**Radio-controlled diesel tracked orchard sprayer with air blast**

**Who and why**
- Rental firms hire it out to fruit growers by the day. Drivers are new to it, yards are rough, and it is washed down and reloaded every evening.
- The operator must stay out of the spray mist.

**Volume and price**
- 500 a year.
- A mid-priced machine. Cost matters, but a day off hire costs the buyer more than a slightly dearer part.

**Spraying**
- Carries 320 kg of liquid and sprays for at least 45 minutes on one fill.
- Spray pressure up to 25 bar.
- Reaches crowns 5 m high on both sides of the row.
- The spray can be leaned at least 10° forward and back by remote control.

**Getting about**
- At most 3.1 m long, 1.65 m wide and 1.4 m high in every working position, to fit trailers and pass under branches.
- At most 1,000 kg dry.
- Average ground pressure at most 30 kPa when full.
- At least 100 mm of ground clearance.
- Climbs and crosses 25° slopes when full.
- Works at 1.7 km/h or slower, and travels at 5 km/h or faster.

**Safety**
- Controlled from 80 m away.
- If signal or power is lost, or a stop is pressed, the machine brakes and spraying ends.
- Hands cannot reach the fan or the drives.

**Upkeep**
- 12 V electrics, so that any pickup can jump-start it.
- Bearings and drive wear parts in common trade sizes.
- Lives outdoors with mud, dust, leaves and spray chemicals.

**Design reasoning**

## What a full machine on a wet slope asks for

I budget 840 kg dry, so the full machine weighs 840 + 320 = 1,160 kg, or 11.4 kN. A 25° slope pulls it back with 1,160 × 9.81 × sin 25° = 4.8 kN. Soft ground, taken as a tenth of the weight on the tracks, adds 1.0 kN. At 1.56 m/s that is 5.8 × 1.56 = 9.0 kW. I estimate 4.2 kW for the fan, and 18 L/min at 25 bar takes 0.75 kW. The sum is about 14 kW. A bought 23.5 kW single-cylinder diesel leaves room for belt and gear losses.

The tracks rest on the ground from the first lower roller to the idler, 0.92 m. At 230 mm wide they press with 11.4 / (2 × 0.23 × 0.92) = 27 kPa. A 180 mm track would give 34 kPa and miss the limit.

## Liquid beside the engine, not above it

One large tank would have to stand on the engine cover, whose top rises to about 0.91 m. Spread over 1.1 × 0.9 m it fits under 1.4 m, but the liquid's centre lies near 1.08 m, and the tank must come off before the engine can be reached. Two 160 L tanks over the tracks put that centre near 0.66 m and leave the bonnet free to tilt.

Each tank is rotomoulded HDPE with a 6 mm wall. It sits in a folded tray on two stands bolted to the track beam. The tank's centre is 131 mm from the leg, so the liquid loads the harder-pressed bearer with 850 N × 0.131 m = 111 N·m, or 22 MPa in 40 × 40 × 3 tube. A moulded sump hangs outside the track, drains the tank and keeps it from sliding lengthwise. The tanks are joined on the suction side, so they keep one level.

## Three speeds from one shaft

Four B belts slow the engine from 2,200 to 1,320 rpm and raise 102 N·m to 170 N·m. A bought crawler gearbox has three forward gears, reverse, side clutches and a take-off.

In third gear, 11.2:1, the sprockets turn at 118 rpm: 118 × 11 teeth × 72 mm = 93 m/min, or 5.6 km/h. First gear, 43:1, gives 1.5 km/h. The slope needs 5.8 kN / 2 × 0.126 m = 370 N·m at each sprocket. Third gear offers 170 × 11.2 / 2 = 950 N·m before losses.

## A fan that tilts on its own drive shaft

A hydraulic fan motor would make tilting easy. With pump and motor at 80% each, though, 4.2 kW at the fan costs 6.6 kW at the engine, and the oil needs a cooler. I use belts and a 1:1 bevel box. The subframe swings on two pillow blocks around the take-off's axis, so belt lengths do not change over the ±12° of travel.

The fan belts step up by 200/125, to 2,110 rpm. At 4.2 kW the shaft carries 4,200 / 221 = 19 N·m. The jaw coupling is rated at 47 N·m and the bevel box at 7 kW.

A 40 mm lift cylinder gives 7.9 kN at 63 bar. It works between 269 and 347 mm from pin to pin, which takes 79 mm of its 80 mm stroke from 268 mm closed. Its lever is shortest at the bottom, 113 mm, which leaves 890 N·m. There the unit, estimated at 118 kg and taken where the fan's shaft passes the back plate, hangs 0.50 m behind the pivot and needs 118 × 9.81 × 0.50 = 580 N·m.

## Turning the air outward

Ten blades run in a 612 mm shroud with about 6 mm at their tip corners. The air meets a flat back plate and leaves through a 125 mm gap. A baffle closes the lowest 76°, where the air would only blow at the ground.

Seven nozzles of 0.79 L/min stand 28° apart on a stainless arch in that gap. Together they use 5.5 L/min, so 320 L lasts 58 minutes. The pump's surplus returns through jets that stir the tanks.

## Tracks that strangers will abuse

A slipping track pulls with about 4.55 kN, so the idler must hold both runs, 9.1 kN. Each end of its 25 mm C45 axle takes 4.55 kN on a 26 mm lever, 118 N·m, or 77 MPa. An M16 screw pushes the idler's fork through a thick yoke. A spanner could wind it right out, so a thin nut, bonded near its tip with strong thread locker, meets the tension plate first. I leave out a recoil spring: that keeps the parts simple, but a stone in the track loads the screw directly. That load on screw and axle must be worked out before release, and a spring added if they can't bear it.

The frame's box tubes are all 80 mm deep, so rails, cross tubes and stubs meet with their flanges in line.

## When everything goes dead

The fuel solenoid, spray valve, main clutch and take-off clutch need power to stay on. The parking brake is applied by a spring and released by oil. The key switch and three stop buttons break one relay that feeds every output. The board also drops its outputs when the signal is lost. A poppet valve holds the fan unit up.

## What 500 a year pays for

- **Frame, guards, trays:** laser-cut and folded sheet with sawn tube, welded and powder coated. No dedicated tools but welding jigs, and eight gauges of sheet and plate in all.
- **Pulleys, rollers, idlers, sprockets, bearing housing:** sand cast, then turned where they fit. Where there is a web, the hub and rim beside it slope so that the pattern leaves the sand.
- **Blades:** 5,000 a year justify an injection mould. Flats on each root set the pitch.
- **Hub halves:** 1,000 a year, gravity die cast in A356 with the blade sockets cast in.
- **Shroud flanges:** spun, because a press tool of 684 mm would serve too few parts.
- **Bought:** engine, gearbox, bevel box, pumps, cylinders, tracks, belts, bearings, nozzles and radio.

## Hoses and leads past moving parts

The tanks' suction hoses pass the tracks inside 32 mm steel tubes with plastic end bushes. The stop buttons' lead crosses to the fan unit at its pivot, where it moves least; the hoses cross farther out and flex with every tilt. The battery lead is fused at the pole and runs under the cylinder head, away from the exhaust.

## Building it and changing a belt

The painted frame takes rollers, idlers and gearbox first, then hydraulics, electrics and engine. The subframe follows with its belts, fan and shroud, then guards and bonnet, and last tracks and tanks. Engine, pumps and jockey pulley slide in slots to slacken their belts. The inner belt shields stay on when the hoods come off.

## Check against the brief

- **320 kg of liquid; 45 minutes:** load met with two 160 L tanks; time open. The 58 minutes need 0.79 L/min per nozzle, with no pressure stated. Its maker must confirm at most 1.01 L/min at 25 bar.
- **25 bar:** met. The arch sees 9 MPa of hoop stress; the spray valve is rated at 40 bar and the hose tails at 60.
- **5 m reach:** to be tested.
- **10° tilt:** met, 12° each way.
- **Size:** met. About 2.73 m long with the fan unit lowered, 1.27 m high with it raised, and 1.47 m wide over the loose strap ends.
- **1,000 kg dry:** not shown yet. The budget is 840 kg, but a piece-by-piece estimate gives 907 kg, so the first machine must be weighed.
- **30 kPa:** 27 kPa on the budget, but 28 at 907 kg, too close to call before weighing. Above 974 kg dry it needs a longer or wider track.
- **100 mm clearance:** met. The tank stands' feet clear 105 mm. With the fan unit fully lowered, the pin in the lift cheeks is 140 mm up, and the square end of the cylinder reaches 34 mm below it: 140 − 34 = 106 mm. A pin 28 mm lower in the cheeks would leave only 78 mm.
- **25° slopes:** drive torque met. Stability is to be tested, nose-up first, because gearbox and fan hang behind the rear roller. The engine's maker must confirm its oiling at that tilt.
- **Speeds:** met, 1.5 and 5.6 km/h.
- **80 m control:** to be tested.
- **Safe stop:** met in the circuit for lost signal or power, not for the stops. A welded contact in the one relay would defeat them all, so a second, monitored relay must go in series. On 25°, full and at 907 kg dry, the brake must hold 5.1 kN × 0.126 m = 640 N·m at the sprockets, which the gearbox's maker must confirm. The fan has no brake, so its run-down time is to be tested.
- **Hands off fan and drives:** missed. The outlet gap is open, the inlet guard's 27 mm openings lie only about 20 mm from the blades' roots, and the main and oil belt hoods and the flywheel are open below. A mesh would cost air and catch leaves, but this needs solving before hire. The inlet needs a finer guard, the outlet gap a mesh, and both hoods a removable floor, the main one's carried on under the flywheel. Openings and distances must be worked out to ISO 13857, and air flow and reach tested with the guards on.
- **12 V; trade sizes:** met for the electrics, and for bearings, belts and tracks. Missed for sprockets, rollers and idlers, which are our own castings. They must give way to catalogue parts for this track, which may cost more and need new axles and hub fits. Unless the sprockets keep 11 teeth and the rollers their diameter, speeds and ground clearance must be worked out again.
- **Washing, mud, dust, leaves, chemicals:** not shown. Seals, coatings and the radiator's air slots must be tested against them.
- **Price:** not costed.

One margin stays thin. The tank tray works at about 100 MPa under a still load, so hard jolts rely on the tank's own stiffness. Alone the tray yields at about 2.35 times that load, so it needs deeper lips or thicker sheet, sized for jolts.

The model that follows doesn't yet show the changes called for above. Those to the guards, the running parts, the stop relay and the tank tray all hold up its release.

design.py (build123d, millimetres) builds the pieces and their assembly, and ends with product, the parts list, where each made piece names the folder of its shop programs. Its other words: bodies: what moves as one, the first standing still; joins: how the copies of a body hold; joints: a tree, each at 0 in the pose drawn; stops: copies that meet at the end of a range; loops: pins that close a linkage; couples: gears, screws, belts and cables; followers: pushed along until they touch; rolls: how it runs on the floor; cables: drawn only; order: each copy with the way it comes from, and how far; show: about six seconds of the product at work; along: threaded on before the wire is fixed; carries: the load of its use; yearly: how many are made in a year; spec: the ratings, loads, sizes and flows of such a product; drives: what moves each axis; tools: tool points with their payload. Part 1 of 5:

FILE: design.py
"""Radio-controlled diesel crawler with an orchard air-blast sprayer. x to the right, y forward from the shroud's mouth, z up."""

import math
from functools import cache

from build123d import *


# ---- Stock: sheet gauges, and the inside radius that each is bent to
T15, T2, T3, T5, T6, T8, T13, T19 = 1.52, 1.9, 3.04, 4.76, 6.35, 7.94, 12.7, 19.05
BEND = {T15: 2, T2: 2.5, T3: 4, T5: 6, T6: 8, T8: 10}
PITCH = {3: 0.5, 5: 0.8, 6: 1, 8: 1.25, 10: 1.5, 12: 1.75, 16: 2, 20: 1.5, 22: 1.5, 52: 2}
CLEAR = {3: 3.4, 5: 5.5, 6: 6.6, 8: 9, 10: 11, 12: 13.5, 16: 17.5}
HEXAGON = {6: (10, 4, 5.2), 8: (13, 5.3, 6.8), 10: (16, 6.4, 8.4), 12: (18, 7.5, 10.8), 16: (24, 10, 14.8)}  # flats, head, nut
G14, G12, G34 = (13.16, 1.337), (20.96, 1.814), (26.44, 1.814)  # pipe threads ISO 228: diameter, pitch
G14_DRILL, G34_DRILL = 11.8, 24.606  # the second is 31/32 inch
G34_L = 18  # ten turns in the polyethylene
KEY = {25: (8, 7, 3.3), 30: (8, 7, 3.3)}  # DIN 6885 by shaft: width, height, depth in the hub
KEY_PROUD = 3
WASHER_T = 1.6  # ISO 7089, M8
LEAD_IN = 0.8
SIDES = (-1, 1)

# ---- Fan unit
FAN_Y, FAN_Z = 45, 770
SHROUD_R, FLANGE_R, FLANGE_BOLT_R, SHROUD_DEPTH = 306, 342, 324, 155
BELL_R, BELL_H = 9, 20  # the blend from each flange into the bore, and the depth of its collar
GUARD_BOLTS, SPACER_ANGLES, CLIP_ANGLES = (0, 90, 180, 270), (45, 135, 225, 315), (0, 90, 180)
PLATE_Y, PLATE_W, PLATE_BOTTOM, PLATE_TOP, PLATE_R, PLATE_CLIP = 280, 926, 316, 1182, 155, 52
PLATE_EYE, PLATE_EYE_D = (442, 490), 14
SPACER_D, SPACER_L = 22, PLATE_Y - SHROUD_DEPTH
BAFFLE_R, BAFFLE_ARC, BAFFLE_W = SHROUD_R + BELL_R + 1, 76, SPACER_L - 1  # closes the outlet toward the ground
WIRE, SPOKE_GAP, SPOKE_START, GUARD_DISC, GUARD_EYE = 4, 14, 28, 94, 16
GUARD_RINGS = [72 + 31 * k for k in range(8)]
BLADES, BLADE_PHASE, BLADE_ANGLE = 10, -4, 47
BLADE_ROWS = [(99, 85, 5, 0), (165, 80, 4.6, 9), (232, 76, 4.2, 15.5), (298, 72, 3.8, 20)]  # radius, chord, thickness, twist
BLADE_CAMBER, BLADE_EDGE = 0.05, 1.2
BLADE_ROOT = [(76, 12), (77.5, 14.5), (82, 14.5), (84.5, 12), (100, 12), (150, 1)]  # radius on the fan, radius of the shank
BLADE_FLATS = 24.6  # across the two flats on the collar, which set the pitch
BLADE_CORE = [(76, 9.5), (100, 8.5), (138, 1.5)]
HUB_R, HUB_RIM_R, HUB_PAD_R, HUB_BOSS_R, HUB_BOLT_R, HUB_BOLTS = 96, 77, 52, 26, 63, 5
HUB_H, HUB_PAD, HUB_WEB = 25, 20, 12
HOUSING_D, HOUSING_L, HOUSING_FLANGE, HOUSING_FOOT, HOUSING_PILOT, HOUSING_PCD = 80, 146, 140, 12, 2.8, 112
B6205, B6206 = (25, 52, 15, 33.6), (30, 62, 16, 40)  # bore, outside, width, inner ring
CIRCLIP_T, CIRCLIP_SLOT, CIRCLIP_STEP, CIRCLIP_EYE = 2, 2.15, 1.5, 2.5  # DIN 471 and 472
BORE_CLIPS, SHAFT_CLIP = {62: (7.3, 5.5, 8.1)}, (6.9, 5.1, 6.3)  # lug, back, gap
FAN_SEAT = B6206[0] + 0.015  # m5
FAN_BEARINGS = (141, 260)  # rear face of each
FAN_SHAFT_Y, FAN_SHAFT_END, FAN_SHAFT_D, FAN_KEY_L = FAN_Y - HUB_H + 2, 383, 36, 40
HUB_SLEEVE_D, HUB_SLEEVE_BORE, HUB_SLEEVE_L = 42, B6206[0] + 0.2, FAN_BEARINGS[0] - FAN_Y - HUB_H
COUPLING_Y, COUPLING_L, COUPLING_D = 335, 98, 65
FAN_KEYS = (FAN_Y, (COUPLING_Y + FAN_SHAFT_END) / 2)
MANIFOLD_Y, MANIFOLD_R, MANIFOLD_D, MANIFOLD_WALL, MANIFOLD_PAST, MANIFOLD_TAIL = 215, 290, 18, 2, 12, 40
NOZZLE_ANGLES = [90 + 28 * k for k in range(-3, 4)]
BOSS_D, BOSS_H, BOSS_BORE, BOSS_THREAD, BOSS_DRILLED, NOZZLE_L, CLIP_W = 20, 18, 5, 12, 14.2, 85, 24
NOZZLE_SPIGOT, END_SPIGOT = (11, 4.5), (MANIFOLD_D - 2 * MANIFOLD_WALL, 8)  # diameter, length
NOZZLE_R = MANIFOLD_R + MANIFOLD_D / 2 + BOSS_H

# ---- Subframe and lift
PIVOT = (740, 520)
PIVOT_H = 57.2  # shaft height
PIVOT_L = 206  # length of the foot
PIVOT_A = 60  # width of the foot
PIVOT_E = 159  # bolt spacing
PIVOT_HOLE = 20  # bolt slot width
PIVOT_SLOT = 25  # bolt slot length
PIVOT_G = 21  # foot thickness at the bolts
PIVOT_TOP = 114  # height in all
PIVOT_BODY = 38  # width of the housing round the bearing
PIVOT_BORE = 50  # shaft diameter
PIVOT_SEAT = 90  # ball seat of the insert
PIVOT_B = 51.6  # inner ring's length
PIVOT_SHORT = 19  # inner ring from the middle to its short end
PIVOT_BO = 24  # insert's outer ring width
PIVOT_RIM = 62.5  # inner ring's outside
PIVOT_GRUB = 10  # two grub screws, 120 degrees apart
PIVOT_KEY = 5  # hexagon key for them
PIVOT_END = 9  # grub screws from the long end
SUB_TUBE, ARM_X, ARM_END, SUB_HALF, SUB_LOW, SUB_HIGH = (50, 50, 3), 130, 850, 400, 365, 925
SUB = SUB_TUBE[0]
SUB_Y = PLATE_Y + T3
ARM_Y, ARM_Z = SUB_Y + SUB, PIVOT[1] + PIVOT_H + T19 + SUB / 2
DECK_Z = ARM_Z + SUB / 2
PLATE_BOLTS = [(s * x, z) for x, z in ((ARM_X, 860), (70, SUB_LOW)) for s in SIDES]
BEARING_PLATE_H, GUSSET, PIVOT_PAD = 150, (220, 170), (200, 44)
LIFT_PIN, LIFT_LUG, CHEEK_X, CHEEK_R, LIFT_RANGE = (306, 224), (600, 290), 26, 30, 12
LIFT_PIN_D, LIFT_BARREL, LIFT_ROD, LIFT_BODY, LIFT_ROD_L = 16, 50, 25, 205, 240
BEVEL, BEVEL_BOX, BEVEL_BOLTS, STAND_W, STAND_L = (505, FAN_Z), 110, 80, 260, 120
JOCKEY_D, JOCKEY_X, JOCKEY_SEAT, JOCKEY_RANGE = 125, ARM_X + 19, (195, 124.5), (-63, 62)  # seat: along and off the line of the fan's belts
COUPLING_GUARD, COUPLING_BOLT = (190, 134), (458, 666)  # height and length; its bolts go into the bevel stand
SHIM_T, BEVEL_FLOAT = T15, 14  # the bevel box is lined up with the fan shaft on a shim, picked from the gauges up to 3 mm, and in holes this wide
STAND_TOP = FAN_Z - BEVEL_BOX / 2 - SHIM_T
PUMP_ARM_Y, PUMP_X, PUMP_PLATE, PUMP_RIB, PUMP_H = 360, (-345, -222), (335, 610), (545, 80), 100  # the rib's front end, and its depth
PUMP = (457.5, DECK_Z + T6 + PUMP_H)
PUMP_BOLTS = [(x, PUMP[0] + y) for x in (-320, -258) for y in (0, 100)]
PUMP_HEAD_Y, PUMP_MID, PUMP_NECK = 205, sum(PUMP_X) / 2, 44
FILTER_TILT, FILTER_LUG, FILTER_BOLTS = -9, 47, [(38, 24), (38, 52)]
STOP_X, STOP_STATION, STOP_BOX, STOP_SCREWS = 350, (360, 990), (68, 53), (-24, 24)  # an emergency stop on each side, just ahead of the back plate
FILTER = (-593, ARM_Y + T8 + FILTER_LUG, 382)

# ---- Running gear
TRACK_X, TRACK_W, TRACK_PITCH, TRACK_LINKS = 450, 230, 72, 43
TRACK_CORDS, TRACK_BODY, TRACK_LUG, GUIDE_H, GUIDE_X, WINDOW = 10, 22, 20, 18, (14, 30), (26, 40)
TEETH, WHEEL_R, TOOTH_R, TOOTH_ROOT, TOOTH_TIP, SPROCKET_T = 11, 116, 134, 30, 14, 22
SPROCKET, SPROCKET_HUB, OUTPUT_D = (695, 200), (76, 70), 45
SPLINES, SPLINE_ROOT, SPLINE_TIP, SPLINE_W = 8, 36, 42, 7  # ISO 14
ROLLER_R, ROLLER_W, ROLLER_WAIST, ROLLER_TREAD, ROLLER_SEAT = 55, 120, 35, 22, 37.5
GROUND = TRACK_BODY + TRACK_LUG
ROLLERS = [(920 + 185 * k, GROUND + ROLLER_R) for k in range(4)] + [(1250, 264)]  # the last carries the top run
IDLER_Z, IDLER_RIM, IDLER_W, IDLER_HUB_R, IDLER_SEAT = GROUND + WHEEL_R, 26, 103, 33, 28.5
BEAM_IN, BEAM_TOP, BEAM_H, BEAM_Y, BRACKET_L = 134, 200, 130, 860, 70
BEAM_OUT = BEAM_IN / 2 + T6
COLLAR_L, COLLAR_BORE = 13.5, B6205[0] + 0.5  # each wheel has 2 mm of end play between its collars and the folded legs
WHEEL_BORE, WHEEL_SHOULDER, AXLE_D = B6205[1] - 0.02, 46, B6205[0] - 0.015  # N7, as the outer rings turn; g6
COLLAR_D, COLLAR_RIM, COLLAR_FLANGE = 33.5, B6205[1] - 1, (4, 7.5)
FORK_IN, FORK_H, FORK_REACH, FORK_YOKE, TENSION_SCREW, SLIDE_STRIP = 116, 50, 136, (90, 38), 120, (12, 120)
TENSION_RANGE = (-45, 30)  # back to fit the track, forward as it wears in
SPANNER_WINDOW = ((-112, 5), (106, 172))  # from the tension plate, and from the floor
AXLE_L, AXLE_HOLE = 2 * BEAM_OUT + 1, 25.4

# ---- Carrier frame
RAIL_TUBE, CROSS_TUBE, RAIL_X, RAIL_TOP, RAIL_Y = (50, 80, 4), (80, 80, 4), 200, 250, (780, 2470)  # all as deep as the rails, so that their flanges meet in line
CROSS_Y, STUB_END, BUMPER_HALF = (1020, 1600), 510, 322
STUB_ROOT = RAIL_X + RAIL_TUBE[0] / 2
STUB_NOTCH, STUB_NOTCH_R = (TRACK_X - BEAM_OUT - STUB_ROOT, BEAM_TOP - RAIL_TOP + CROSS_TUBE[1]), 7.9  # its shoulder from the rail, and its depth
STUB_DRAIN, STUB_DRAIN_D = STUB_NOTCH[0] - 30, 8
BED_Z = RAIL_TOP + T13
GEARBOX_BOLTS, GEARBOX_PAD, GEARBOX_FOOT = (820, 940), 180, 18
ENGINE_BEDS, ENGINE_BOLTS, BED_EDGE, SUMP_REAR = (1480, 1800), (-80, 130), 29, 1430
JACK, JACK_LUG, JACK_SCREW = (-95, 1376, BED_Z + 20), (60, 42), 120  # the screw's place on the lug's rear face
CONSOLE_Y, CONSOLE_TOP, CONSOLE_T, CONSOLE_NOTCH = (1070, 1374), 640, T6, (-122, 1336)  # the flywheel slides back into the notch
RAM_LUG_FOOT, ANCHOR_TUBE_Y, ANCHOR_TUBE_X = -35, 1162, (-195, 185)
BATTERY, BATTERY_Y, BATTERY_BOLT_X, CLAMP_W = (260, 173, 202), 2378, 156, 30
BATTERY_PLAY, PAD_T, PAD_SHUT = 0.5, 6, 4.8  # a side, over the largest case that the standard allows; the rubber under the clamp, free and squeezed
BATTERY_PAD = (120, CLAMP_W - 4)
TAB, TAB_Y, HINGE_Z = (40, 75), (CROSS_Y[1], RAIL_Y[1] + RAIL_TUBE[0] / 2), 303  # the front tabs carry the bonnet's hinge, and the rear ones guide it

# ---- Drive line
CRANK, CRANK_H, INPUT, OIL_PUMP = (1600, BED_Z + 230), 230, (920, 440), (1207, 400)
BELT_DATUM, BELT_H, BELT_PITCH = 14, 11, 4.2  # section B: width on the pitch line, height, and the depth of that line
GROOVE_ANGLES, SMALL_GROOVE = (34, 38), 190  # ISO 4183: up to this pitch diameter, and above it
PUMP_SLIDE, OIL_SLIDE, BED_SLIDE = (-48, 32), (-25, 38), (-32, 50)  # along y: the short way lets a belt on, the long way takes it up
GUARD_ROOM, GUARD_SHIFT = 12, 20  # round a pitch circle; forward, as a guard is lifted off
GROOVE_STEP, GROOVE_EDGE, GROOVE_DEPTH, RIM = 19, 12.5, 15, 8
PULLEYS = {"engine": (150, 4, 50, 14), "input": (250, 4, 30, 60), "fan": (200, 2, 25, 44), "bevel": (125, 2, 25, 44), "small": (112, 1, 25, 32), "pump": (160, 1, 25, 43)}  # pitch diameter, grooves, bore, hub
PUMP_RECESS = (46, 11)  # sinks the pump's shaft bolt and washer, so that the belt passes between them and the shield
MAIN_X, PTO_X, OIL_X, CASE_HALF = 225, 172, 212, 95  # shaft shoulders
FLYWHEEL_D, FLYWHEEL_W, FLYWHEEL_PCD = 430, 90, 74
LEVER, LEVER_L, LEVER_LEAN, LEVER_SWING, LEVER_X = (920, 595), 105, 12, 25, (-120, -40, 40, 120)
LEVER_TIP = (LEVER[0] + LEVER_L * math.sin(math.radians(LEVER_LEAN)), LEVER[1] + LEVER_L * math.cos(math.radians(LEVER_LEAN)))
ANCHOR, RAM_PIN_D, RAM_FORK, RAM_PORT, RAM_BODY, RAM_ROD_L = (1120, LEVER_TIP[1]), 12, 30, 68, 125, 140
EYE_BOLTS = {8: (40, 22), 12: (50, 30), 16: (90, 38)}  # ISO 4014, through the rams' eyes: length and thread
SHIFT, SHIFT_L, SHIFT_ARM = (810, 592), 320, 168
SHIFT_PIN, SHIFT_ANCHOR = ((y, SHIFT[1] + SHIFT_ARM) for y in (SHIFT[0], ANCHOR_TUBE_Y))
LINK_D, SHIFT_FORK, SHIFT_BODY, SHIFT_ROD_L = 8, 24, 255, 230
PARK_SWITCH, BRAKE_DRUM = (LEVER_X[1], LEVER[0] + 32, 560), (130, 55)
GEAR_MODULE, GEARS, TAKE_OFF_GEARS, CASE_WALL = 4, ((15, 42), (20, 40), (18, 36)), (22, 28), 7  # teeth of each stage in third gear
GEAR_X, TAKE_OFF_X = ((-70, -45), (-12, 12), (22, 44)), (50, 75)
WASHER, SPROCKET_WASHER, POST_D, POST_THREAD, END_THREAD = 42, 58, 16, 20, 24
MAIN_GUARD_X, FAN_GUARD_X = 314, 238
SHORT_POST = FAN_GUARD_X - ARM_X - SUB / 2
MAIN_POSTS, OIL_POSTS, FAN_POSTS = [(1120, 455), (1320, 470)], [(1088, 438), (1088, 398)], [(605, ARM_Z), (640, ARM_Z)]
ARM_BOLTS, SHIELD_OFF, GUARD_POST = (570, 675), 12, 62
PUMP_SHIELD_X, MAIN_SHIELD_OFF, MAIN_SHIELD_BOLTS = ARM_X + SUB / 2 + T15, 19.5, [(1120, 400), (1260, 520)]
PUMP_GUARD_X, MAIN_FLANGE, FLYWHEEL_HOOD = PUMP_SHIELD_X + GUARD_POST, 84, (1690, 98)  # the hood's front end, and its depth
MAIN_FACETS, PUMP_FACETS = (0, 45, 90, 135, 180, 278), (0, 50, 90, 135, 180, 232, 270, 315)
FAN_FACETS = (0, 45, 96, 140, 180, 216, 255, 290, 315, 337)
CRUSH_TUBES = {8: (12, 1.5, 12.2), 10: (14, 1.5, 14.288)}  # by bolt: tube, its wall, and the drill for it; the last is 9/16 inch
RESERVOIR, RESERVOIR_AT, RESERVOIR_BOLTS, FILLER = (140, 260, 180), (-115, 1200), [(-55, -110), (35, -110), (-55, 110), (0, 110)], (-25, 35)
VALVE_AT, VALVE_BOLTS, OIL_PUMP_BOLTS = (1325, 528), (-70, 70), (-48, 48)
ISOLATOR_AT, RELAY_AT, RELAY_BOLTS = (1130, 570), (1230, 580), (-28, 28)  # in and on the console's right wall

# ---- Covers and controls
BONNET_BROW, BONNET_L, BONNET_SLOPE, BONNET_CROWN, BONNET_SHOULDER, BONNET_HEM, BONNET_IN = (2615, 675.5), 1140, 12, 168, 50, RAIL_TOP + PAD_T, 326.5
BONNET_HINGE, BONNET_OPEN, BONNET_CHIN, BONNET_PAD = (TAB_Y[1], HINGE_Z), 60, 270, (60, 20)
STRUT_REACH, STRUT_CRANK, STRUT_PAST = 300, 130, 8  # from the hinge; past centre when shut, so that the strut holds the bonnet down too
STRUT_EYE, STRUT_BODY, STRUT_ROD_L, STRUT_BRACKET_W, STRUT_BOSS = 9.5, 142, 137, 40, (20, 12)
SHOULDER_D, SHOULDER_SCREW_L = 10, 10  # the screws that the bonnet and its strut turn on
STRUT_X = T3 + STRUT_BOSS[1] + SHOULDER_SCREW_L / 2 - BONNET_IN
HANDLE_AT, HANDLE_BOLTS = (50, -1020), (-58.5, 58.5)  # down the shoulder, and along the bonnet
COWL, DUCT_X, DUCT_W, DUCT_FLOOR, VENTS, VENT_W, VENT_SPAN = (335, 193), 205, 300, -215, 16, 11, (52, 222)
FUEL_CAP, WATER_CAP, STACK, TAIL_PIPE_X, TAIL_PIPE_Z, LAMP_X, LAMP_DROP = (30, 0), (30, 300), (220, 520), (252, 345), -278, 220, 240
BOX, BOX_AT, LID_LIP, LID_PLAY = (280, 180, 150), (50, 1284), 22, 0.5
GASKET_T, GASKET_SHUT = 3, 2  # free, and on the box's rim with the lid screwed down
GASKET = [(BOX[0], BOX[1], 2), (BOX[0] - 20, BOX[1] - 20, 4)]
BOX_SCREWS = [(x, y) for x in (-80, 100) for y in (-72, 72)]
BOARD, BOARD_T, BOARD_X, BOARD_EDGE, STANDOFF_H = (170, 110), 1.6, -42, 5, 8
BOARD_HOLES = [(sx * (BOARD[0] / 2 - BOARD_EDGE), sy * (BOARD[1] / 2 - BOARD_EDGE)) for sx in (-1, 0, 1) for sy in SIDES]
BOARD_PLUGS = {"supply": (66, -44), "stops": (30, -46), "key": (16, -46), "lamps": (-20, -44), "spray": (-38, -44), "gauges": (-64, -44),
               "valves": (40, 44), "start": (-16, 44), "engine": (-40, 44), "shift": (-66, 44), "radio": (78, 0)}
RECEIVER_X, RECEIVER_EARS = 78, 36
STANDOFFS = [(BOARD_X + x, y) for x, y in BOARD_HOLES] + [(RECEIVER_X, s * RECEIVER_EARS) for s in SIDES]
GLANDS = [(v, z) for z in (50, 95) for v in (-60, -20, 20, 60)]
TWIN_WAY = 2.8  # the first gland takes two wires, each this far off its axis
LID_SCREW_X, LID_SCREW_DROP = 100, 10
GAUGES, STOP_AT, KEY_AT, AERIAL_AT, PANEL_HOLE = [(x, 38) for x in (-90, -15, 60)], (-70, -42), (20, -42), (105, -50), 22.3
LID_Z = CONSOLE_TOP + BOX[2] + GASKET_SHUT

# ---- Tanks
TANK_X, TANK_Y, TANK_Z, TANK_W, TANK_L, TANK_H, TANK_WALL = 512, 1280, 424, 320, 1160, 466, 6
TANK_CHAMFER, TANK_R, TANK_STEP, TANK_RAMP = 42, 18, 22, 70
STRAP_Y, STRAP_W, STRAP_T, STRAP_GROOVE, RATCHET_Z = 280, 35, 1.5, 10, 282
NECK_D, NECK_H, NECK_BORE, NECK_HOLE, NECK_PITCH, LID_D, LID_H = 160, 22, 140, 150, 6, 186, 26
NECK_TOP = TANK_H + TANK_STEP + NECK_H
PORT, PORT_HOLE, PORT_D, PORT_PROUD, PORT_DEEP = (28, 42), 34, 48, 8, 12
SUMP, SUMP_X, SUMP_R, SUMP_BLEND, SUMP_RING = (70, 200, 45), 100, 12, 4, (116, 260)  # outside the track
JET_D, JET_L, JET_BORE = 14, 60, 4
STAND_Y, LEG_TUBE, OUTRIGGER_TUBE, LEG_X, LEG_FOOT, BEARER_X = (925, 1700), (40, 40, 3), (40, 80, 3), 643, 110, 360
STAND_PAD, STAND_FOOT, STAND_BOLT = (120, 60), (120, 90), 42
TRAY_L, TRAY_LIP = 1040, 30
TRAY_PLAY, SUMP_PLAY = 5, (6, 3)  # a side, for a moulding that strays by 1% and swells in the sun; round the sump across and along
LEG = LEG_TUBE[0]
STAND_Z, FOOT_X = LEG_FOOT + OUTRIGGER_TUBE[1] / 2, TRACK_X + BEAM_OUT + T13
BEARER_Z = TANK_Z - T2 - LEG / 2
HOSE_TUBE, HOSE_BEND, HOSE_CLIMB, HOSE_SLEEVE_L = (32, 2), 75, 20, 320  # steel tube round each 24 mm suction hose, its bend and its slope
HOSE_BUSH_BORE, HOSE_BUSH_L, HOSE_BUSH_TIGHT = 25, 16, 0.05
HOSE_X, HOSE_CROSS_Y = LEG_X - (LEG + HOSE_TUBE[0]) / 2, 788  # along the leg's inner face, and behind the bearer
HOSE_GUARD = (240, HOSE_X - TRACK_X + TRACK_W / 2 + 5)  # its two legs; the second ends past the track's inner edge

# ---- Ways to face: local z points that way, and local y stays up
UP, DOWN = Rot(0, 0, 0), Rot(0, 180, 0)
RIGHT, REAR = Plane.YZ.location, Plane.XZ.location
LEFT, FRONT = Rot(0, 0, 180) * RIGHT, Rot(0, 0, 180) * REAR
OUT, KEY_UP = {-1: LEFT, 1: RIGHT}, Rot(0, 0, 90)
BASE = (Align.CENTER, Align.CENTER, Align.MIN)
CUT = Mode.SUBTRACT


def polar(r, angle, centre=(0, 0)):
    return (centre[0] + r * math.cos(math.radians(angle)), centre[1] + r * math.sin(math.radians(angle)))


def heading(a, b):
    return math.degrees(math.atan2(b[1] - a[1], b[0] - a[0]))


def seen_from(origin, points):
    return [(y - origin[0], z - origin[1]) for y, z in points]


def laps(circles):
    """For a band laid clockwise round circles (u, v, r): the angles at which it meets and leaves each."""
    leaves = [heading(a, b) + math.degrees(math.acos((a[2] - b[2]) / math.dist(a[:2], b[:2]))) for a, b in zip(circles, circles[1:] + circles[:1])]
    return [(leave + (leaves[k - 1] - leave) % 360, leave) for k, leave in enumerate(leaves)]


def girth(circles, grow=0):
    runs = sum(math.sqrt(math.dist(a[:2], b[:2]) ** 2 - (a[2] - b[2]) ** 2) for a, b in zip(circles, circles[1:] + circles[:1]))
    return runs + sum(math.radians(meet - leave) * (c[2] + grow) for c, (meet, leave) in zip(circles, laps(circles)))


def track_wheels(idler_y):
    return [(*SPROCKET, WHEEL_R), (*ROLLERS[-1], ROLLER_R), (idler_y, IDLER_Z, WHEEL_R), (*ROLLERS[0], ROLLER_R)]


def idler_place():
    """Where the idler draws the track's 43 links tight."""
    y = SPROCKET[0] + 1150
    for _ in range(5):
        y += (TRACK_LINKS * TRACK_PITCH - girth(track_wheels(y), TRACK_CORDS)) / 2
    return round(y, 1)


JOCKEY_WAY = heading(PIVOT, BEVEL) - 90
JOCKEY = polar(JOCKEY_SEAT[1], JOCKEY_WAY, polar(JOCKEY_SEAT[0], JOCKEY_WAY + 90, PIVOT))
IDLER = (idler_place(), IDLER_Z)
STRUT_FOOT, STRUT_HEAD = polar(STRUT_REACH, 180, BONNET_HINGE), polar(STRUT_CRANK, 180 + STRUT_PAST, BONNET_HINGE)
FORK_Y = IDLER[0] - FORK_REACH
TENSION_TIP = FORK_Y - T19
TENSION_PLATE_Y = TENSION_TIP + TENSION_RANGE[0] - 11 - T19  # with the screw right back, the stop nut is 1 mm off the plate


# ---------------------------------------------------------------- features, used inside BuildPart

def hull(circles, grow=0):
    """The sketch that a band round these circles encloses."""
    with BuildSketch() as sketch:
        with BuildLine():
            arcs = [[polar(c[2] + grow, a, c) for a in (meet, (meet + leave) / 2, leave)] for c, (meet, leave) in zip(circles, laps(circles))]
            for k, arc in enumerate(arcs):
                ThreePointArc(*arc)
                Line(arcs[k - 1][2], arc[0])
        make_face()
    return sketch.sketch


def outline(points, radius=0):
    with BuildSketch() as sketch:
        with BuildLine():
            Polyline(*points, close=True)
        make_face()
        if radius:
            fillet(sketch.vertices(), radius)
    return sketch.sketch


def slab(sketch, z0, z1, plane=Plane.XY, mode=Mode.ADD):
    extrude(plane.offset(z0) * sketch, amount=z1 - z0, dir=plane.z_dir, mode=mode)


def spun(profile, place=UP, mode=Mode.ADD):
    """Revolves a half section (r, z) about the z axis of place."""
    revolve((place * Plane.XZ.location) * outline(profile), Axis(place.position, Plane(place).z_dir), mode=mode)


def rod(d, a, b, mode=Mode.ADD):
    way = Vector(b) - Vector(a)
    add(Solid.make_cylinder(d / 2, way.length, Plane(origin=a, z_dir=way)), mode=mode)


def block(x, y, z, r=0, mode=Mode.ADD):
    box = Solid.make_box(abs(x[1] - x[0]), abs(y[1] - y[0]), abs(z[1] - z[0]), Plane((min(x), min(y), min(z))))
    add(box.fillet(r, box.edges()) if r else box, mode=mode)


def hexagon(flats, z0, z1, plane=Plane.XY, mode=Mode.ADD):
    slab(outline([polar(flats / math.sqrt(3), 60 * k) for k in range(6)]), z0, z1, plane, mode)


def holes(d, points, z0=-1, z1=30):
    for x, y in points:
        rod(d, (x, y, z0), (x, y, z1), CUT)


def slot(d, a, b, z0=-1, z1=30, plane=Plane.XY):
    slab(hull([(*a, d / 2), (*b, d / 2)]), z0, z1, plane, CUT)


def tapped(threads):
    for d, _, a, b in threads:
        rod(d, a, b, CUT)


def keyway(bore, z0, z1):
    width, _, depth = KEY[bore]
    slab(outline([(0, -width / 2), (bore / 2 + depth, -width / 2), (bore / 2 + depth, width / 2), (0, width / 2)]), z0, z1, mode=CUT)


def key_shape(bore, middle, length, plane=Plane.XY, mode=Mode.ADD):
    """A round-ended key, or its seat, on top of a shaft that lies along the plane's z."""
    width, height, _ = KEY[bore]
    seat = Plane(plane.location * Pos(0, bore / 2 + KEY_PROUD - height, middle) * Rot(-90, 0, 0))
    slab(hull([(0, s * (length - width) / 2, width / 2) for s in SIDES]), 0, height, seat, mode)


def barb(d, a, b):
    """A hose tail from a to b."""
    way = Vector(b) - Vector(a)
    r, n = d / 2, way.length
    spun([(0, 0), (r, 0), (r, n - 12), (r + 1, n - 12), (r, n - 6), (r + 1, n - 6), (r - 1, n), (0, n)], Plane(origin=a, z_dir=way).location)


def hose_clip(hose, tip, way, side):
    """A worm-drive clip on a hose that thick, at the tip of a tail that points this way; its screw lies toward side."""
    tip, way, side = Vector(tip), Vector(way).normalized(), Vector(side).normalized()
    rod(hose + 1.5, tip - way * 12, tip)
    rod(7, *[tip - way * 6 + side * (hose / 2 + 3) + way.cross(side) * along for along in (-7, 12)])


def fold(a, b, t, *legs, ears=0):
    """Bends on a sheet that lies from z = 0 to t, beyond its edge a to b (the sheet to the left). legs: (angle, straight length); a positive angle folds up."""
    along = Vector(*b) - Vector(*a)
    plane = Plane(origin=(*a, 0), x_dir=(along.Y, -along.X, 0), z_dir=-along)
    at, way, r = (0, t / 2), 0, BEND[t] + t / 2
    for angle, length in legs:
        side = math.copysign(90, angle)
        centre = polar(r, way + side, at)
        with BuildSketch(mode=Mode.PRIVATE) as bend:
            with BuildLine():
                arcs = [[polar(r + s * t / 2, way - side + angle * k / 2, centre) for k in range(3)] for s in SIDES]
                for arc in arcs:
                    ThreePointArc(*arc)
                Line(arcs[0][0], arcs[1][0])
                Line(arcs[0][2], arcs[1][2])
            make_face()
        slab(bend.sketch, -along.length, 0, plane)
        way += angle
        start = polar(r, way - side, centre)
        at = polar(length, way, start)
        slab(outline([polar(t / 2, way + q, p) for p, q in ((start, 90), (start, -90), (at, -90), (at, 90))]), -along.length - ears, ears, plane)


def channel(inside, height, y0, y1, t):
    """A U along y: its back from z = 0 to t, its legs up to height."""
    x, leg = inside / 2 - BEND[t], height - t - BEND[t]
    block((-x, x), (y0, y1), (0, t))
    fold((x, y0), (x, y1), t, (90, leg))
    fold((-x, y1), (-x, y0), t, (90, leg))


def pan(length, width, leg, t, way):
    """A floor with four walls, of these inside sizes; way 1 folds them up, -1 down."""
    x, y = length / 2 - BEND[t], width / 2 - BEND[t]
    block((-x, x), (-y, y), (0, t))
    corners = [(x, -y), (x, y), (-x, y), (-x, -y)]
    for k in range(4):
        fold(corners[k - 1], corners[k], t, (90 * way, leg - BEND[t]), ears=BEND[t] - 0.3)


def plate(length, width, t, r=3):
    with BuildSketch(mode=Mode.PRIVATE) as sketch:
        RectangleRounded(length, width, r)
    slab(sketch.sketch, 0, t)


def blind_thread(d, depth, z, way):
    """Half section of a tapped blind hole in the face at z, from the drill's point out to its mouth; way: into the metal."""
    core, drilled = (d - PITCH[d]) / 2, depth + 3 * PITCH[d]
    return [(0, z + way * (drilled + 0.6 * core)), (core, z + way * drilled), (core, z + way * depth), (d / 2, z + way * depth), (d / 2, z)]


def stepped(steps):
    """Outside of a shaft from its (diameter, from, to), with a lead-in on each step that faces an end."""
    points = []
    for k, (d, z0, z1) in enumerate(steps):
        r, before, after = d / 2, steps[k - 1][0] if k else 0, steps[k + 1][0] if k + 1 < len(steps) else 0
        points += [(r - LEAD_IN, z0), (r, z0 + LEAD_IN)] if before < d else [(r, z0)]
        points += [(r, z1 - LEAD_IN), (r - LEAD_IN, z1)] if after < d else [(r, z1)]
    return points


def bored(d, z0, z1, grooves=()):
    """A through bore from z1 down to z0 with lead-ins, and circlip grooves that begin at the given z."""
    r = d / 2
    inner = [p for z in sorted(grooves, reverse=True) for p in ((r, z + CIRCLIP_SLOT), (r + CIRCLIP_STEP, z + CIRCLIP_SLOT), (r + CIRCLIP_STEP, z), (r, z))]
    return [(r + LEAD_IN, z1), (r, z1 - LEAD_IN), *inner, (r, z0 + LEAD_IN), (r + LEAD_IN, z0)]


def wheel_bore(end, seat):
    """A bearing's seat in each end, down to the shoulder between them."""
    r = WHEEL_BORE / 2
    half = [(r + LEAD_IN, end), (r, end - LEAD_IN), (r, seat), (WHEEL_SHOULDER / 2, seat)]
    return half + [(u, -z) for u, z in half[::-1]]


def spline_outline(play=0):
    """Straight-sided, and centred on its root; the play comes off the shaft."""
    with BuildSketch() as sketch:
        Circle(SPLINE_ROOT / 2 - play)
        with PolarLocations(SPLINE_ROOT / 2, SPLINES):
            Rectangle(SPLINE_TIP - SPLINE_ROOT + 2, SPLINE_W - 2 * play)
        Circle(SPLINE_TIP / 2 - 8 * play, mode=Mode.INTERSECT)
    return sketch.sketch


def tube(section, length):
    w, h, wall = section
    with BuildPart() as piece:
        with BuildSketch():
            RectangleRounded(w, h, 2 * wall)
            RectangleRounded(w - 2 * wall, h - 2 * wall, wall, mode=CUT)
        extrude(amount=length)
    return piece.part


# ---------------------------------------------------------------- carrier frame

def make_rail():
    return tube(RAIL_TUBE, RAIL_Y[1] - RAIL_Y[0])


def make_bumper():
    return tube(RAIL_TUBE, 2 * BUMPER_HALF)


def make_cross_tube():
    return tube(CROSS_TUBE, 2 * RAIL_X - RAIL_TUBE[0])


def make_stub():
    """Its notch sits on the track beam, and its bottom flange runs from the beam's side to the rail's bottom."""
    (shoulder, depth), low, long = STUB_NOTCH, -CROSS_TUBE[1] / 2, STUB_END - STUB_ROOT
    with BuildPart() as stub:
        add(tube(CROSS_TUBE, long))
        slab(outline([(low - depth, shoulder), (low + depth, shoulder), (low + depth, 2 * long), (low - depth, 2 * long)], STUB_NOTCH_R), -CROSS_TUBE[0], CROSS_TUBE[0], Plane.YZ, CUT)
        rod(STUB_DRAIN_D, (0, low, STUB_DRAIN), (0, 0, STUB_DRAIN), CUT)
    return stub.part


def make_track_beam():
    """Lies upside down in the frame."""
    end = IDLER[0] + TENSION_RANGE[1] + 30 - BEAM_Y
    with BuildPart() as beam:
        channel(BEAM_IN, BEAM_H, 0, end, T6)
        for y, z in ROLLERS[:-1]:
            rod(AXLE_HOLE, (-BEAM_IN, y - BEAM_Y, BEAM_TOP - z), (BEAM_IN, y - BEAM_Y, BEAM_TOP - z), CUT)
        slot(AXLE_HOLE, *[(IDLER[0] - BEAM_Y + dy, BEAM_TOP - IDLER_Z) for dy in TENSION_RANGE], -BEAM_IN, BEAM_IN, Plane.YZ)
        slot(IDLER_RIM + 14, (0, IDLER[0] - BEAM_Y + TENSION_RANGE[0] - WHEEL_R + 10), (0, end + 30), -1, T6 + 1)  # the idler stands up through here
        slab(outline([(end - 50, BEAM_H), (end, BEAM_H - 50), (end, BEAM_H)]), -BEAM_IN, BEAM_IN, Plane.YZ, CUT)  # clears the slack track
        (y0, y1), (z0, z1) = (TENSION_PLATE_Y + dy - BEAM_Y for dy in SPANNER_WINDOW[0]), (BEAM_TOP - z for z in SPANNER_WINDOW[1])
        slab(outline([(y0, z0), (y1, z0), (y1, z1), (y0, z1)], 12), -BEAM_IN, BEAM_IN, Plane.YZ, CUT)  # a spanner reaches the tension screw and its nut here
    return beam.part


def make_roller_bracket():
    high = ROLLERS[-1][1] - BEAM_TOP
    with BuildPart() as bracket:
        channel(BEAM_IN, high + 27, -BRACKET_L / 2, BRACKET_L / 2, T6)
        rod(AXLE_HOLE, (-BEAM_IN, 0, high), (BEAM_IN, 0, high), CUT)
    return bracket.part


def make_tension_plate():
    x, top, c = BEAM_IN / 2, BEAM_TOP - T6 - IDLER_Z, BEND[T6] + 2
    with BuildPart() as piece:
        slab(outline([(-x, -30), (x, -30), (x, top - c), (x - c, top), (c - x, top), (-x, top - c)]), 0, T19)
        holes(16, [(0, 0)])
    return piece.part


def make_slide_strip():
    with BuildPart() as piece:
        Box(*SLIDE_STRIP, T8, align=BASE)
    return piece.part


def make_stand_pad():
    with BuildPart() as piece:
        plate(*STAND_PAD, T13, 6)
        holes(12, [(s * STAND_BOLT, 0) for s in SIDES])
    return piece.part


def make_gearbox_pad():
    with BuildPart() as piece:
        plate(RAIL_TUBE[0] - 10, GEARBOX_PAD, T13, 6)
        holes(12, [(0, y - sum(GEARBOX_BOLTS) / 2) for y in GEARBOX_BOLTS])
    return piece.part


def make_engine_bed():
    """Its ear carries the jack lug."""
    x, rear, front = RAIL_X + 15, BED_SLIDE[0] - BED_EDGE, BED_SLIDE[1] + BED_EDGE
    (left, right), ear = (JACK[0] + s * (JACK_LUG[0] / 2 + 10) for s in SIDES), JACK[1] - ENGINE_BEDS[0] - 8
    with BuildPart() as piece:
        slab(outline([(-x, rear), (left, rear), (left, ear), (right, ear), (right, rear), (x, rear), (x, front), (-x, front)], 6), 0, T13)
        for x in ENGINE_BOLTS:  # the engine slides in these to tension its belts
            slot(CLEAR[16], *[(x, y) for y in BED_SLIDE])
    return piece.part


def make_jack_lug():
    """Its screw pushes the engine forward, and holds it against the pull of the belts."""
    with BuildPart() as lug:
        plate(*JACK_LUG, T19)
        holes(12, [(0, JACK[2] - BED_Z - JACK_LUG[1] / 2)])
    return lug.part


def make_console():
    """Lies upside down in the frame, so its x is the machine's -x."""
    def leg(y, z):
        return (y - CONSOLE_Y[0], CONSOLE_TOP - z)

    def top(points):
        return [(-x, y - CONSOLE_Y[0]) for x, y in points]

    with BuildPart() as console:
        corner, long = RAIL_X - CONSOLE_T - BEND[CONSOLE_T], CONSOLE_Y[1] - CONSOLE_Y[0]
        block((-corner, RAIL_X + 3), (0, long), (0, CONSOLE_T))
        fold((-corner, long), (-corner, 0), CONSOLE_T, (90, CONSOLE_TOP - RAIL_TOP - CONSOLE_T - BEND[CONSOLE_T]))
        holes(6, top((BOX_AT[0] + x, BOX_AT[1] + y) for x, y in BOX_SCREWS))
        holes(CLEAR[8], top((RESERVOIR_AT[0] + x, RESERVOIR_AT[1] + y) for x, y in RESERVOIR_BOLTS))
        holes(54, top([(RESERVOIR_AT[0] + FILLER[0], RESERVOIR_AT[1] + FILLER[1])]))
        block((-CONSOLE_NOTCH[0], 2 * RAIL_X), (CONSOLE_NOTCH[1] - CONSOLE_Y[0], long), (0, CONSOLE_T), mode=CUT)
        right = (-RAIL_X - 1, -RAIL_X + CONSOLE_T + 1, Plane.YZ)
        slot(52, *[leg(OIL_PUMP[0] + dy, OIL_PUMP[1]) for dy in OIL_SLIDE], *right)
        for dz in OIL_PUMP_BOLTS:  # the oil pump slides in these to tension its belt
            slot(CLEAR[8], *[leg(OIL_PUMP[0] + dy, OIL_PUMP[1] + dz) for dy in OIL_SLIDE], *right)
        for d, (y, z), steps in ((CLEAR[8], VALVE_AT, VALVE_BOLTS), (CLEAR[6], RELAY_AT, RELAY_BOLTS), (PANEL_HOLE, ISOLATOR_AT, [0])):
            for dz in steps:
                rod(d, *[(x, *leg(y, z + dz)) for x in right[:2]], CUT)
    return console.part


CONSOLE_LEG_AT = ((CONSOLE_Y[0] + CONSOLE_NOTCH[1]) / 2, (RAIL_TOP + CONSOLE_TOP - CONSOLE_T) / 2)


def make_console_leg():
    """The console's left side: a U this deep would strike the brake's ram."""
    with BuildPart() as leg:
        plate(CONSOLE_NOTCH[1] - CONSOLE_Y[0], CONSOLE_TOP - RAIL_TOP - CONSOLE_T, CONSOLE_T)
        holes(8, seen_from(CONSOLE_LEG_AT, MAIN_SHIELD_BOLTS))
    return leg.part


def make_anchor_tube():
    """Stands on the console, and takes the push of the rams out to its sides."""
    return tube(RAIL_TUBE, ANCHOR_TUBE_X[1] - ANCHOR_TUBE_X[0])


def make_ram_lug():
    """Welded on the console and up the back of the anchor tube."""
    low, front = CONSOLE_TOP - ANCHOR[1] + 3, ANCHOR_TUBE_Y - RAIL_TUBE[0] / 2 - ANCHOR[0] - 3
    with BuildPart() as lug:
        slab(hull([(RAM_LUG_FOOT + 3, low, 3), (0, 0, 15), (front, 12, 3), (front, low, 3)]), 0, T13)
        holes(RAM_PIN_D + 0.2, [(0, 0)])
    return lug.part


def make_shift_lug():
    low = CONSOLE_TOP + RAIL_TUBE[1] - SHIFT_ANCHOR[1] + 3
    with BuildPart() as lug:
        slab(hull([(-14, low, 3), (0, 0, 12), (14, low, 3)]), 0, T13)
        holes(LINK_D + 0.2, [(0, 0)])
    return lug.part


def make_battery_tray():
    with BuildPart() as tray:
        channel(BATTERY[1] + 2 * BATTERY_PLAY, 28, -RAIL_X - 15, RAIL_X + 15, T3)
        holes(CLEAR[8], [(0, s * BATTERY_BOLT_X) for s in SIDES])
    return tray.part


def make_battery_clamp():
    x, r = BATTERY[0] / 2 - BEND[T3] + BATTERY_PLAY, BEND[T3]
    legs = ((-90, BATTERY[2] + PAD_SHUT - 2 * r - T3), (90, 32))
    with BuildPart() as clamp:
        block((-x, x), (-CLAMP_W / 2, CLAMP_W / 2), (0, T3))
        fold((x, -CLAMP_W / 2), (x, CLAMP_W / 2), T3, *legs)
        fold((-x, CLAMP_W / 2), (-x, -CLAMP_W / 2), T3, *legs)
        holes(CLEAR[8], [(s * BATTERY_BOLT_X, 0) for s in SIDES], -BATTERY[2] - PAD_SHUT - 1, 0)
    return clamp.part


def make_battery_pad():
    with BuildPart() as pad:
        plate(*BATTERY_PAD, PAD_T)
    return pad.part


def make_bonnet_tab():
    with BuildPart() as tab:
        plate(*TAB, T13)
        holes(8, [(0, HINGE_Z - RAIL_TOP - TAB[1] / 2)])
    return tab.part


def make_bonnet_pad():
    with BuildPart() as pad:
        plate(*BONNET_PAD, PAD_T)
    return pad.part


def make_strut_bracket():
    """Lies on the left rail; placed from the rail's middle."""
    face, half = STRUT_X + SHOULDER_SCREW_L / 2 + STRUT_BOSS[1] + RAIL_X, STRUT_BRACKET_W / 2
    heel, high = face + T6 + BEND[T6], HINGE_Z - RAIL_TOP
    with BuildPart() as bracket:
        block((heel, 15), (-half, half), (0, T6))
        fold((heel, half), (heel, -half), T6, (90, high + half - T6 - BEND[T6]))
        rod(CLEAR[8], (face - 1, 0, high), (heel, 0, high), CUT)
    return bracket.part


def make_strut_boss():
    with BuildPart() as piece:
        Cylinder(STRUT_BOSS[0] / 2, STRUT_BOSS[1], align=BASE)
        holes(8, [(0, 0)])
    return piece.part


def post(d, length, ends):
    """A round post, tapped M8 at its top, or at both ends."""
    foot = blind_thread(8, POST_THREAD, 0, 1) if ends == 2 else [(0, 0)]
    with BuildPart() as piece:
        spun(foot + stepped([(d, 0, length)]) + blind_thread(8, POST_THREAD, length, -1)[::-1])
    return piece.part


def make_long_post():
    return post(POST_D, MAIN_GUARD_X - RAIL_X, 1)


def make_short_post():
    return post(POST_D, SHORT_POST, 1)


# ---------------------------------------------------------------- running gear

def track_stations():
    """Place and outward direction of each half link on the track's inner face, from the tooth at the back of the sprocket."""
    wheels = track_wheels(IDLER[0])
    angles = laps(wheels)
    at = math.radians((angles[0][0] - 180) % 360) * (WHEEL_R + TRACK_CORDS) % TRACK_PITCH
    stations = []
    for k, (wheel, (meet, leave)) in enumerate(zip(wheels, angles)):
        r, start = wheel[2] + TRACK_CORDS, polar(wheel[2], leave, wheel)
        arc = math.radians(meet - leave) * r
        following = wheels[(k + 1) % len(wheels)]
        run = math.dist(start, polar(following[2], leave, following))
        while at < arc + run:
            normal = meet - math.degrees(min(at, arc) / r)
            stations.append((polar(max(at - arc, 0), leave - 90, polar(wheel[2], normal, wheel)), normal))
            at += TRACK_PITCH / 2
        at -= arc + run
    return stations


def make_track():
    """Bought. Drawn round its wheels, in the machine's y and z; the width lies along its own z."""
    wheels, half = track_wheels(IDLER[0]), TRACK_W / 2
    stations = [Location((*at, 0), (0, 0, normal - 90)) for at, normal in track_stations()]
    stations += [stations[0]] * (2 * TRACK_LINKS - len(stations))
    bar = outline([(-21, TRACK_BODY - 3), (21, TRACK_BODY - 3), (12, GROUND), (-12, GROUND)])
    guide = outline([(-15, 3), (15, 3), (8, -GUIDE_H), (-8, -GUIDE_H)])
    window = outline([(-WINDOW[1] / 2, -4), (WINDOW[1] / 2, -4), (WINDOW[1] / 2, GROUND), (-WINDOW[1] / 2, GROUND)])
    windows, cores = stations[0::2], stations[1::2]
    with BuildPart() as track:
        slab(hull(wheels, TRACK_BODY), -half, half)
        slab(hull(wheels), -half, half, mode=CUT)
        for z0, z1, places in ((-half, -22, cores), (22, half, windows)):  # tread bars, staggered left and right
            slab(Sketch([at * bar for at in places]) & hull(wheels, GROUND), z0, z1)
        for z0, z1 in (GUIDE_X, (-GUIDE_X[1], -GUIDE_X[0])):
            slab(Sketch([at * guide for at in cores]), z0, z1)
        slab(Sketch([at * window for at in windows]), -WINDOW[0] / 2, WINDOW[0] / 2, mode=CUT)
    return track.part


def sprocket_outline(inset):
    root, half = WHEEL_R - inset, math.degrees(math.asin((TOOTH_ROOT / 2 - inset) / (WHEEL_R - inset)))
    with BuildSketch() as sketch:
        with BuildLine():
            for k in range(TEETH):
                a, step = 360 * k / TEETH, 360 / TEETH
                tip = [polar(s * (TOOTH_TIP / 2 - inset), a + 90, polar(TOOTH_R - inset, a)) for s in SIDES]
                Polyline(polar(root, a - half), *tip, polar(root, a + half))
                ThreePointArc(polar(root, a + half), polar(root, a + step / 2), polar(root, a + step - half))
        make_face()
    return sketch.sketch

def sprocket_casting(stock=0):
    """Without its bore; stock: what is left on the hub's faces."""
    r, end, face = SPROCKET_HUB[0] / 2, SPROCKET_HUB[1] / 2 + stock, SPROCKET_T / 2
    with BuildPart() as wheel:
        loft([Plane.XY.offset(z) * sprocket_outline(inset) for z, inset in ((-face, 0.3), (0, 0), (face, 0.3))], ruled=True)
        for way in (UP, DOWN):
            spun([(r + 10, face + 1), (r + 16, 6), (WHEEL_R - 26, 6), (WHEEL_R - 20, face + 1)], way, CUT)
            spun([(0, 0), (r + 4, 0), (r + 4, face), (r + 1, face + 3), (r, end - stock), *([(r - 0.1, end)] if stock else []), (0, end)], way)
    return wheel.part


def make_sprocket():
    end = SPROCKET_HUB[1] / 2
    with BuildPart() as sprocket:
        add(sprocket_casting())
        spun([(0, end), *bored(SPLINE_ROOT, -end, end), (0, -end)], mode=CUT)
        slab(spline_outline(), -end, end, mode=CUT)
    return sprocket.part


def roller_side():
    inner = ROLLER_W / 2 - ROLLER_TREAD
    return [(ROLLER_WAIST, inner - 8), (ROLLER_WAIST + 3, inner - 4), (ROLLER_R - 2, inner - 1), (ROLLER_R, inner), (ROLLER_R, ROLLER_W / 2 - 2), (ROLLER_R - 2, ROLLER_W / 2)]


def make_roller():
    side = roller_side()
    with BuildPart() as roller:
        spun([(r, -z) for r, z in side[::-1]] + side + wheel_bore(ROLLER_W / 2, ROLLER_SEAT))
    return roller.part


def idler_side():
    rim = IDLER_RIM / 2
    return [(WHEEL_R, rim - 2), (WHEEL_R - 2, rim), (WHEEL_R - 14, rim), (WHEEL_R - 18, 7), (WHEEL_R - 22, 5), (IDLER_HUB_R + 7, 5), (IDLER_HUB_R + 1.5, 10), (IDLER_HUB_R, IDLER_W / 2)]


def make_idler():
    side = idler_side()
    with BuildPart() as idler:
        spun([(r, -z) for r, z in side[::-1]] + side + wheel_bore(IDLER_W / 2, IDLER_SEAT))
    return idler.part


def make_wheel_axle():
    """Pushed through the beam and the wheel; a washer on each end keeps it in."""
    end = AXLE_L / 2
    with BuildPart() as axle:
        spun(blind_thread(10, END_THREAD, -end, 1) + stepped([(AXLE_D, -end, end)]) + blind_thread(10, END_THREAD, end, -1)[::-1])
    return axle.part


def collar_end(z, way):
    """One end, from the bore out; its chamfers end in lands, for the punch."""
    bore, hub = COLLAR_BORE / 2, COLLAR_D / 2
    return [(r, z - way * dz) for r, dz in ((bore, 0.4), (bore + 0.2, 0.4), (bore + 0.8, 0), (hub - 0.8, 0), (hub - 0.2, 0.4), (hub, 0.4))]


def make_collar():
    """Holds a bearing's inner ring; its flange keeps dirt out of the wheel's bore."""
    hub, rim, (near, far) = COLLAR_D / 2, COLLAR_RIM / 2, COLLAR_FLANGE
    with BuildPart() as collar:
        spun(collar_end(0, -1) + [(hub, near), (rim, near), (rim, far), (hub, far)] + collar_end(COLLAR_L, 1)[::-1])
    return collar.part


def make_idler_fork():
    with BuildPart() as fork:
        channel(FORK_IN, FORK_REACH + FORK_H / 2, -FORK_H / 2, FORK_H / 2, T8)
        rod(AXLE_HOLE, (-FORK_IN, 0, FORK_REACH), (FORK_IN, 0, FORK_REACH), CUT)
    return fork.part


def make_fork_yoke():
    """Welded on the fork's back; it takes the tension screw's push out to the legs."""
    with BuildPart() as yoke:
        plate(*FORK_YOKE, T19, 6)
    return yoke.part


def disc(d, hole, t):
    with BuildPart() as piece:
        Cylinder(d / 2, t, align=BASE)
        holes(hole, [(0, 0)])
    return piece.part


def make_shaft_washer():
    return disc(WASHER, CLEAR[10], T5)


def make_sprocket_washer():
    return disc(SPROCKET_WASHER, CLEAR[16], T8)


# ---------------------------------------------------------------- belt drives and guards

FLYWHEEL_HOLES = [polar(FLYWHEEL_PCD / 2, 90 * k) for k in range(4)]


def pulley_sizes(kind):
    """Outside radius, width, and the radius under the rim."""
    d, grooves = PULLEYS[kind][:2]
    return d / 2 + BELT_PITCH, 2 * GROOVE_EDGE + GROOVE_STEP * (grooves - 1), d / 2 + BELT_PITCH - GROOVE_DEPTH - RIM


def pulley_faces(kind):
    """The two cast sides from the hub out to the rim: the one at z = 0, and the far one."""
    _, _, bore, hub = PULLEYS[kind]
    r, width, under = pulley_sizes(kind)
    boss, middle = PUMP_RECESS[0] / 2 + 7 if kind == "pump" else bore / 2 + 13, min(width, hub) / 2
    if kind == "engine":  # a cup on the flywheel
        return [], [(under - 6, hub), (under - 6, hub + 2.5), (under - 3, hub + 5.5), (under - 1, width)]
    if under - boss < 20:  # too small for a web
        return [], [(boss - LEAD_IN, hub), (boss, hub - LEAD_IN), (boss, width)] if hub > width else []
    return [[(boss, a), (boss + 1.5, w + 3 * s), (boss + 4.5, w), (under - 5, w), (under - 2, w + 3 * s), (under, b)] for a, w, s, b in ((0, middle - 5, -1, 0), (hub, middle + 5, 1, width))]


def groove_flank(r):
    return math.tan(math.radians(GROOVE_ANGLES[2 * (r - BELT_PITCH) > SMALL_GROOVE] / 2))


def vees(r, grooves):
    top = BELT_DATUM / 2 + BELT_PITCH * groove_flank(r)
    floor = top - GROOVE_DEPTH * groove_flank(r)
    return [(r - depth, GROOVE_EDGE + GROOVE_STEP * k + dz) for k in range(grooves) for depth, dz in ((0, -top), (GROOVE_DEPTH, -floor), (GROOVE_DEPTH, floor), (0, top))]


def pulley(kind):
    _, grooves, bore, hub = PULLEYS[kind]
    r, width, _ = pulley_sizes(kind)
    near, far = pulley_faces(kind)
    inside = bored(bore, 0, hub)
    if kind == "pump":
        d, sunk = PUMP_RECESS
        inside = bored(bore, sunk, hub) + [(d / 2, sunk), (d / 2, 0)]
    with BuildPart() as piece:
        spun(near + [(r, 0), *vees(r, grooves), (r, width)] + far[::-1] + inside)
        if kind == "engine":
            holes(CLEAR[10], FLYWHEEL_HOLES, -1, hub + 1)
        else:
            keyway(bore, 0, hub)
    return piece.part


def make_engine_pulley():
    return pulley("engine")


def make_input_pulley():
    return pulley("input")


def make_fan_pulley():
    return pulley("fan")


def make_bevel_pulley():
    return pulley("bevel")


def make_small_pulley():
    return pulley("small")


def make_pump_pulley():
    return pulley("pump")


def span(a, ra, b, rb):
    """Two circles, placed from the first one's centre."""
    return [(0, 0, ra), (b[0] - a[0], b[1] - a[1], rb)]


BELTS = {name: span(a, PULLEYS[p][0] / 2, b, PULLEYS[q][0] / 2) for name, a, p, b, q in (
    ("main", INPUT, "input", CRANK, "engine"), ("fan", PIVOT, "fan", BEVEL, "bevel"), ("pump", PIVOT, "small", PUMP, "pump"), ("oil", INPUT, "small", OIL_PUMP, "small"))}
BELTS["fan"].append(span(PIVOT, 0, JOCKEY, JOCKEY_D / 2)[1])  # the jockey presses the slack run outward


def make_belt(name):
    """With its wedge closed, as it is on a pulley."""
    top, low = (BELT_DATUM / 2 + rise * math.tan(math.radians(angle / 2)) for rise, angle in zip((BELT_PITCH, BELT_PITCH - BELT_H), GROOVE_ANGLES))
    path = hull(BELTS[name]).wire()
    leave = laps(BELTS[name])[0][1]
    start = Plane(origin=(*polar(BELTS[name][0][2], leave), 0), x_dir=(*polar(1, leave), 0), z_dir=(*polar(1, leave - 90), 0))
    with BuildPart() as belt:
        sweep(start * outline([(BELT_PITCH, -top), (BELT_PITCH, top), (BELT_PITCH - BELT_H, low), (BELT_PITCH - BELT_H, -low)]), path=path)
    return belt.part


def faceted(circles, facets, room):
    """The corners of a polygon that leaves this room round the circles. facets: the way that each side looks, anticlockwise."""
    def reach(angle):
        return max(Vector(u, v).dot(Vector(*polar(1, angle))) + r + room for u, v, r in circles)

    def corner(a, b):
        turn = math.radians(b - a)
        return polar((reach(b) - reach(a) * math.cos(turn)) / math.sin(turn), a + 90, polar(reach(a), a))

    return [corner(facets[k - 1], facet) for k, facet in enumerate(facets)]


def flanged(circles, facets, walls, depth, way):
    """A guard's face over a belt, and on each facet in walls a flange that folds up (way 1) or down."""
    corners = faceted(circles, facets, GUARD_ROOM)
    slab(outline(corners), 0, T15)
    for facet, a, b in zip(facets, corners, corners[1:] + corners[:1]):
        if facet in walls:
            fold(polar(1.5, facet + 90, a), polar(1.5, facet - 90, b), T15, (90 * way, depth))


def hood(circles, facets, origin, posts, depth, way, closed=False):
    """Unless it is closed, the last facet is the open underside, so that the guard lifts off."""
    with BuildPart() as piece:
        flanged(circles, facets, facets if closed else facets[:-1], depth, way)
        holes(CLEAR[8], seen_from(origin, posts))
    return piece.part


def slid(circles, travels, way=0):
    """With the last pulley at the ends of its slots as well."""
    return [*circles, *[(*polar(travel, way, circles[-1]), circles[-1][2]) for travel in travels]]


MAIN_SWEEP, FAN_SWEEP, PUMP_SWEEP = slid(BELTS["main"], BED_SLIDE), slid(BELTS["fan"], JOCKEY_RANGE, JOCKEY_WAY), slid(BELTS["pump"], PUMP_SLIDE)
ARM_HOLES = seen_from(PIVOT, [(y, ARM_Z) for y in ARM_BOLTS])


def make_main_belt_guard():
    return hood(MAIN_SWEEP, MAIN_FACETS, INPUT, MAIN_POSTS, MAIN_FLANGE, 1)


def make_flywheel_hood():
    """Welded on top of the main belt guard, and placed from the crank; it covers the flywheel back to the console."""
    top = FLYWHEEL_D / 2 + GUARD_ROOM
    foot, front = PULLEYS["engine"][0] / 2 + GUARD_ROOM + BEND[T15] + T15, FLYWHEEL_HOOD[0] - CRANK[0]
    knee = (BED_SLIDE[0] - top * math.tan(math.pi / 8), top)
    heel = (knee[0] - top + foot, foot)
    with BuildPart() as piece:
        slab(outline([heel, (front, foot), (front, top), knee]), 0, T15)
        fold((front, top), polar(1.5, 0, knee), T15, (90, FLYWHEEL_HOOD[1]))
        fold(polar(1.5, 225, knee), polar(4, 45, heel), T15, (90, FLYWHEEL_HOOD[1]))
    return piece.part


def make_main_belt_shield():
    """Shuts the main belt guard's inner side as far as the flywheel; it stays on when the belts are changed."""
    end = CONSOLE_NOTCH[1] - INPUT[0]
    with BuildPart() as shield:
        slab(outline(faceted(MAIN_SWEEP, MAIN_FACETS, GUARD_ROOM + 4), 10), 0, T15)
        block((end, 3 * end), (-end, end), (0, T15), mode=CUT)
        holes(CLEAR[8], seen_from(INPUT, MAIN_SHIELD_BOLTS))
        holes(POST_D + 2, seen_from(INPUT, MAIN_POSTS[:1]))
        slot(POST_D + 2, *seen_from(INPUT, [MAIN_POSTS[1], (CONSOLE_NOTCH[1], MAIN_POSTS[1][1])]))
        holes(50, [(0, 0)])
        holes(168, seen_from(INPUT, [PIVOT]))  # the pump belt guard swings in here
    return shield.part


def make_fan_belt_guard():
    return hood(FAN_SWEEP, FAN_FACETS, PIVOT, FAN_POSTS, 66, -1, True)


def make_fan_belt_shield():
    """Shuts the fan belt guard's inner side; it stays on when the belts are changed."""
    with BuildPart() as shield:
        slab(outline(faceted(FAN_SWEEP, FAN_FACETS, GUARD_ROOM + 4), 10), 0, T15)
        holes(CLEAR[8], ARM_HOLES)
        holes(POST_D + 2, seen_from(PIVOT, FAN_POSTS))
        holes(PIVOT_BORE + 6, [(0, 0)])
        holes(66, seen_from(PIVOT, [BEVEL]))
        slot(33, *seen_from(PIVOT, [polar(travel, JOCKEY_WAY, JOCKEY) for travel in JOCKEY_RANGE]))
    return shield.part
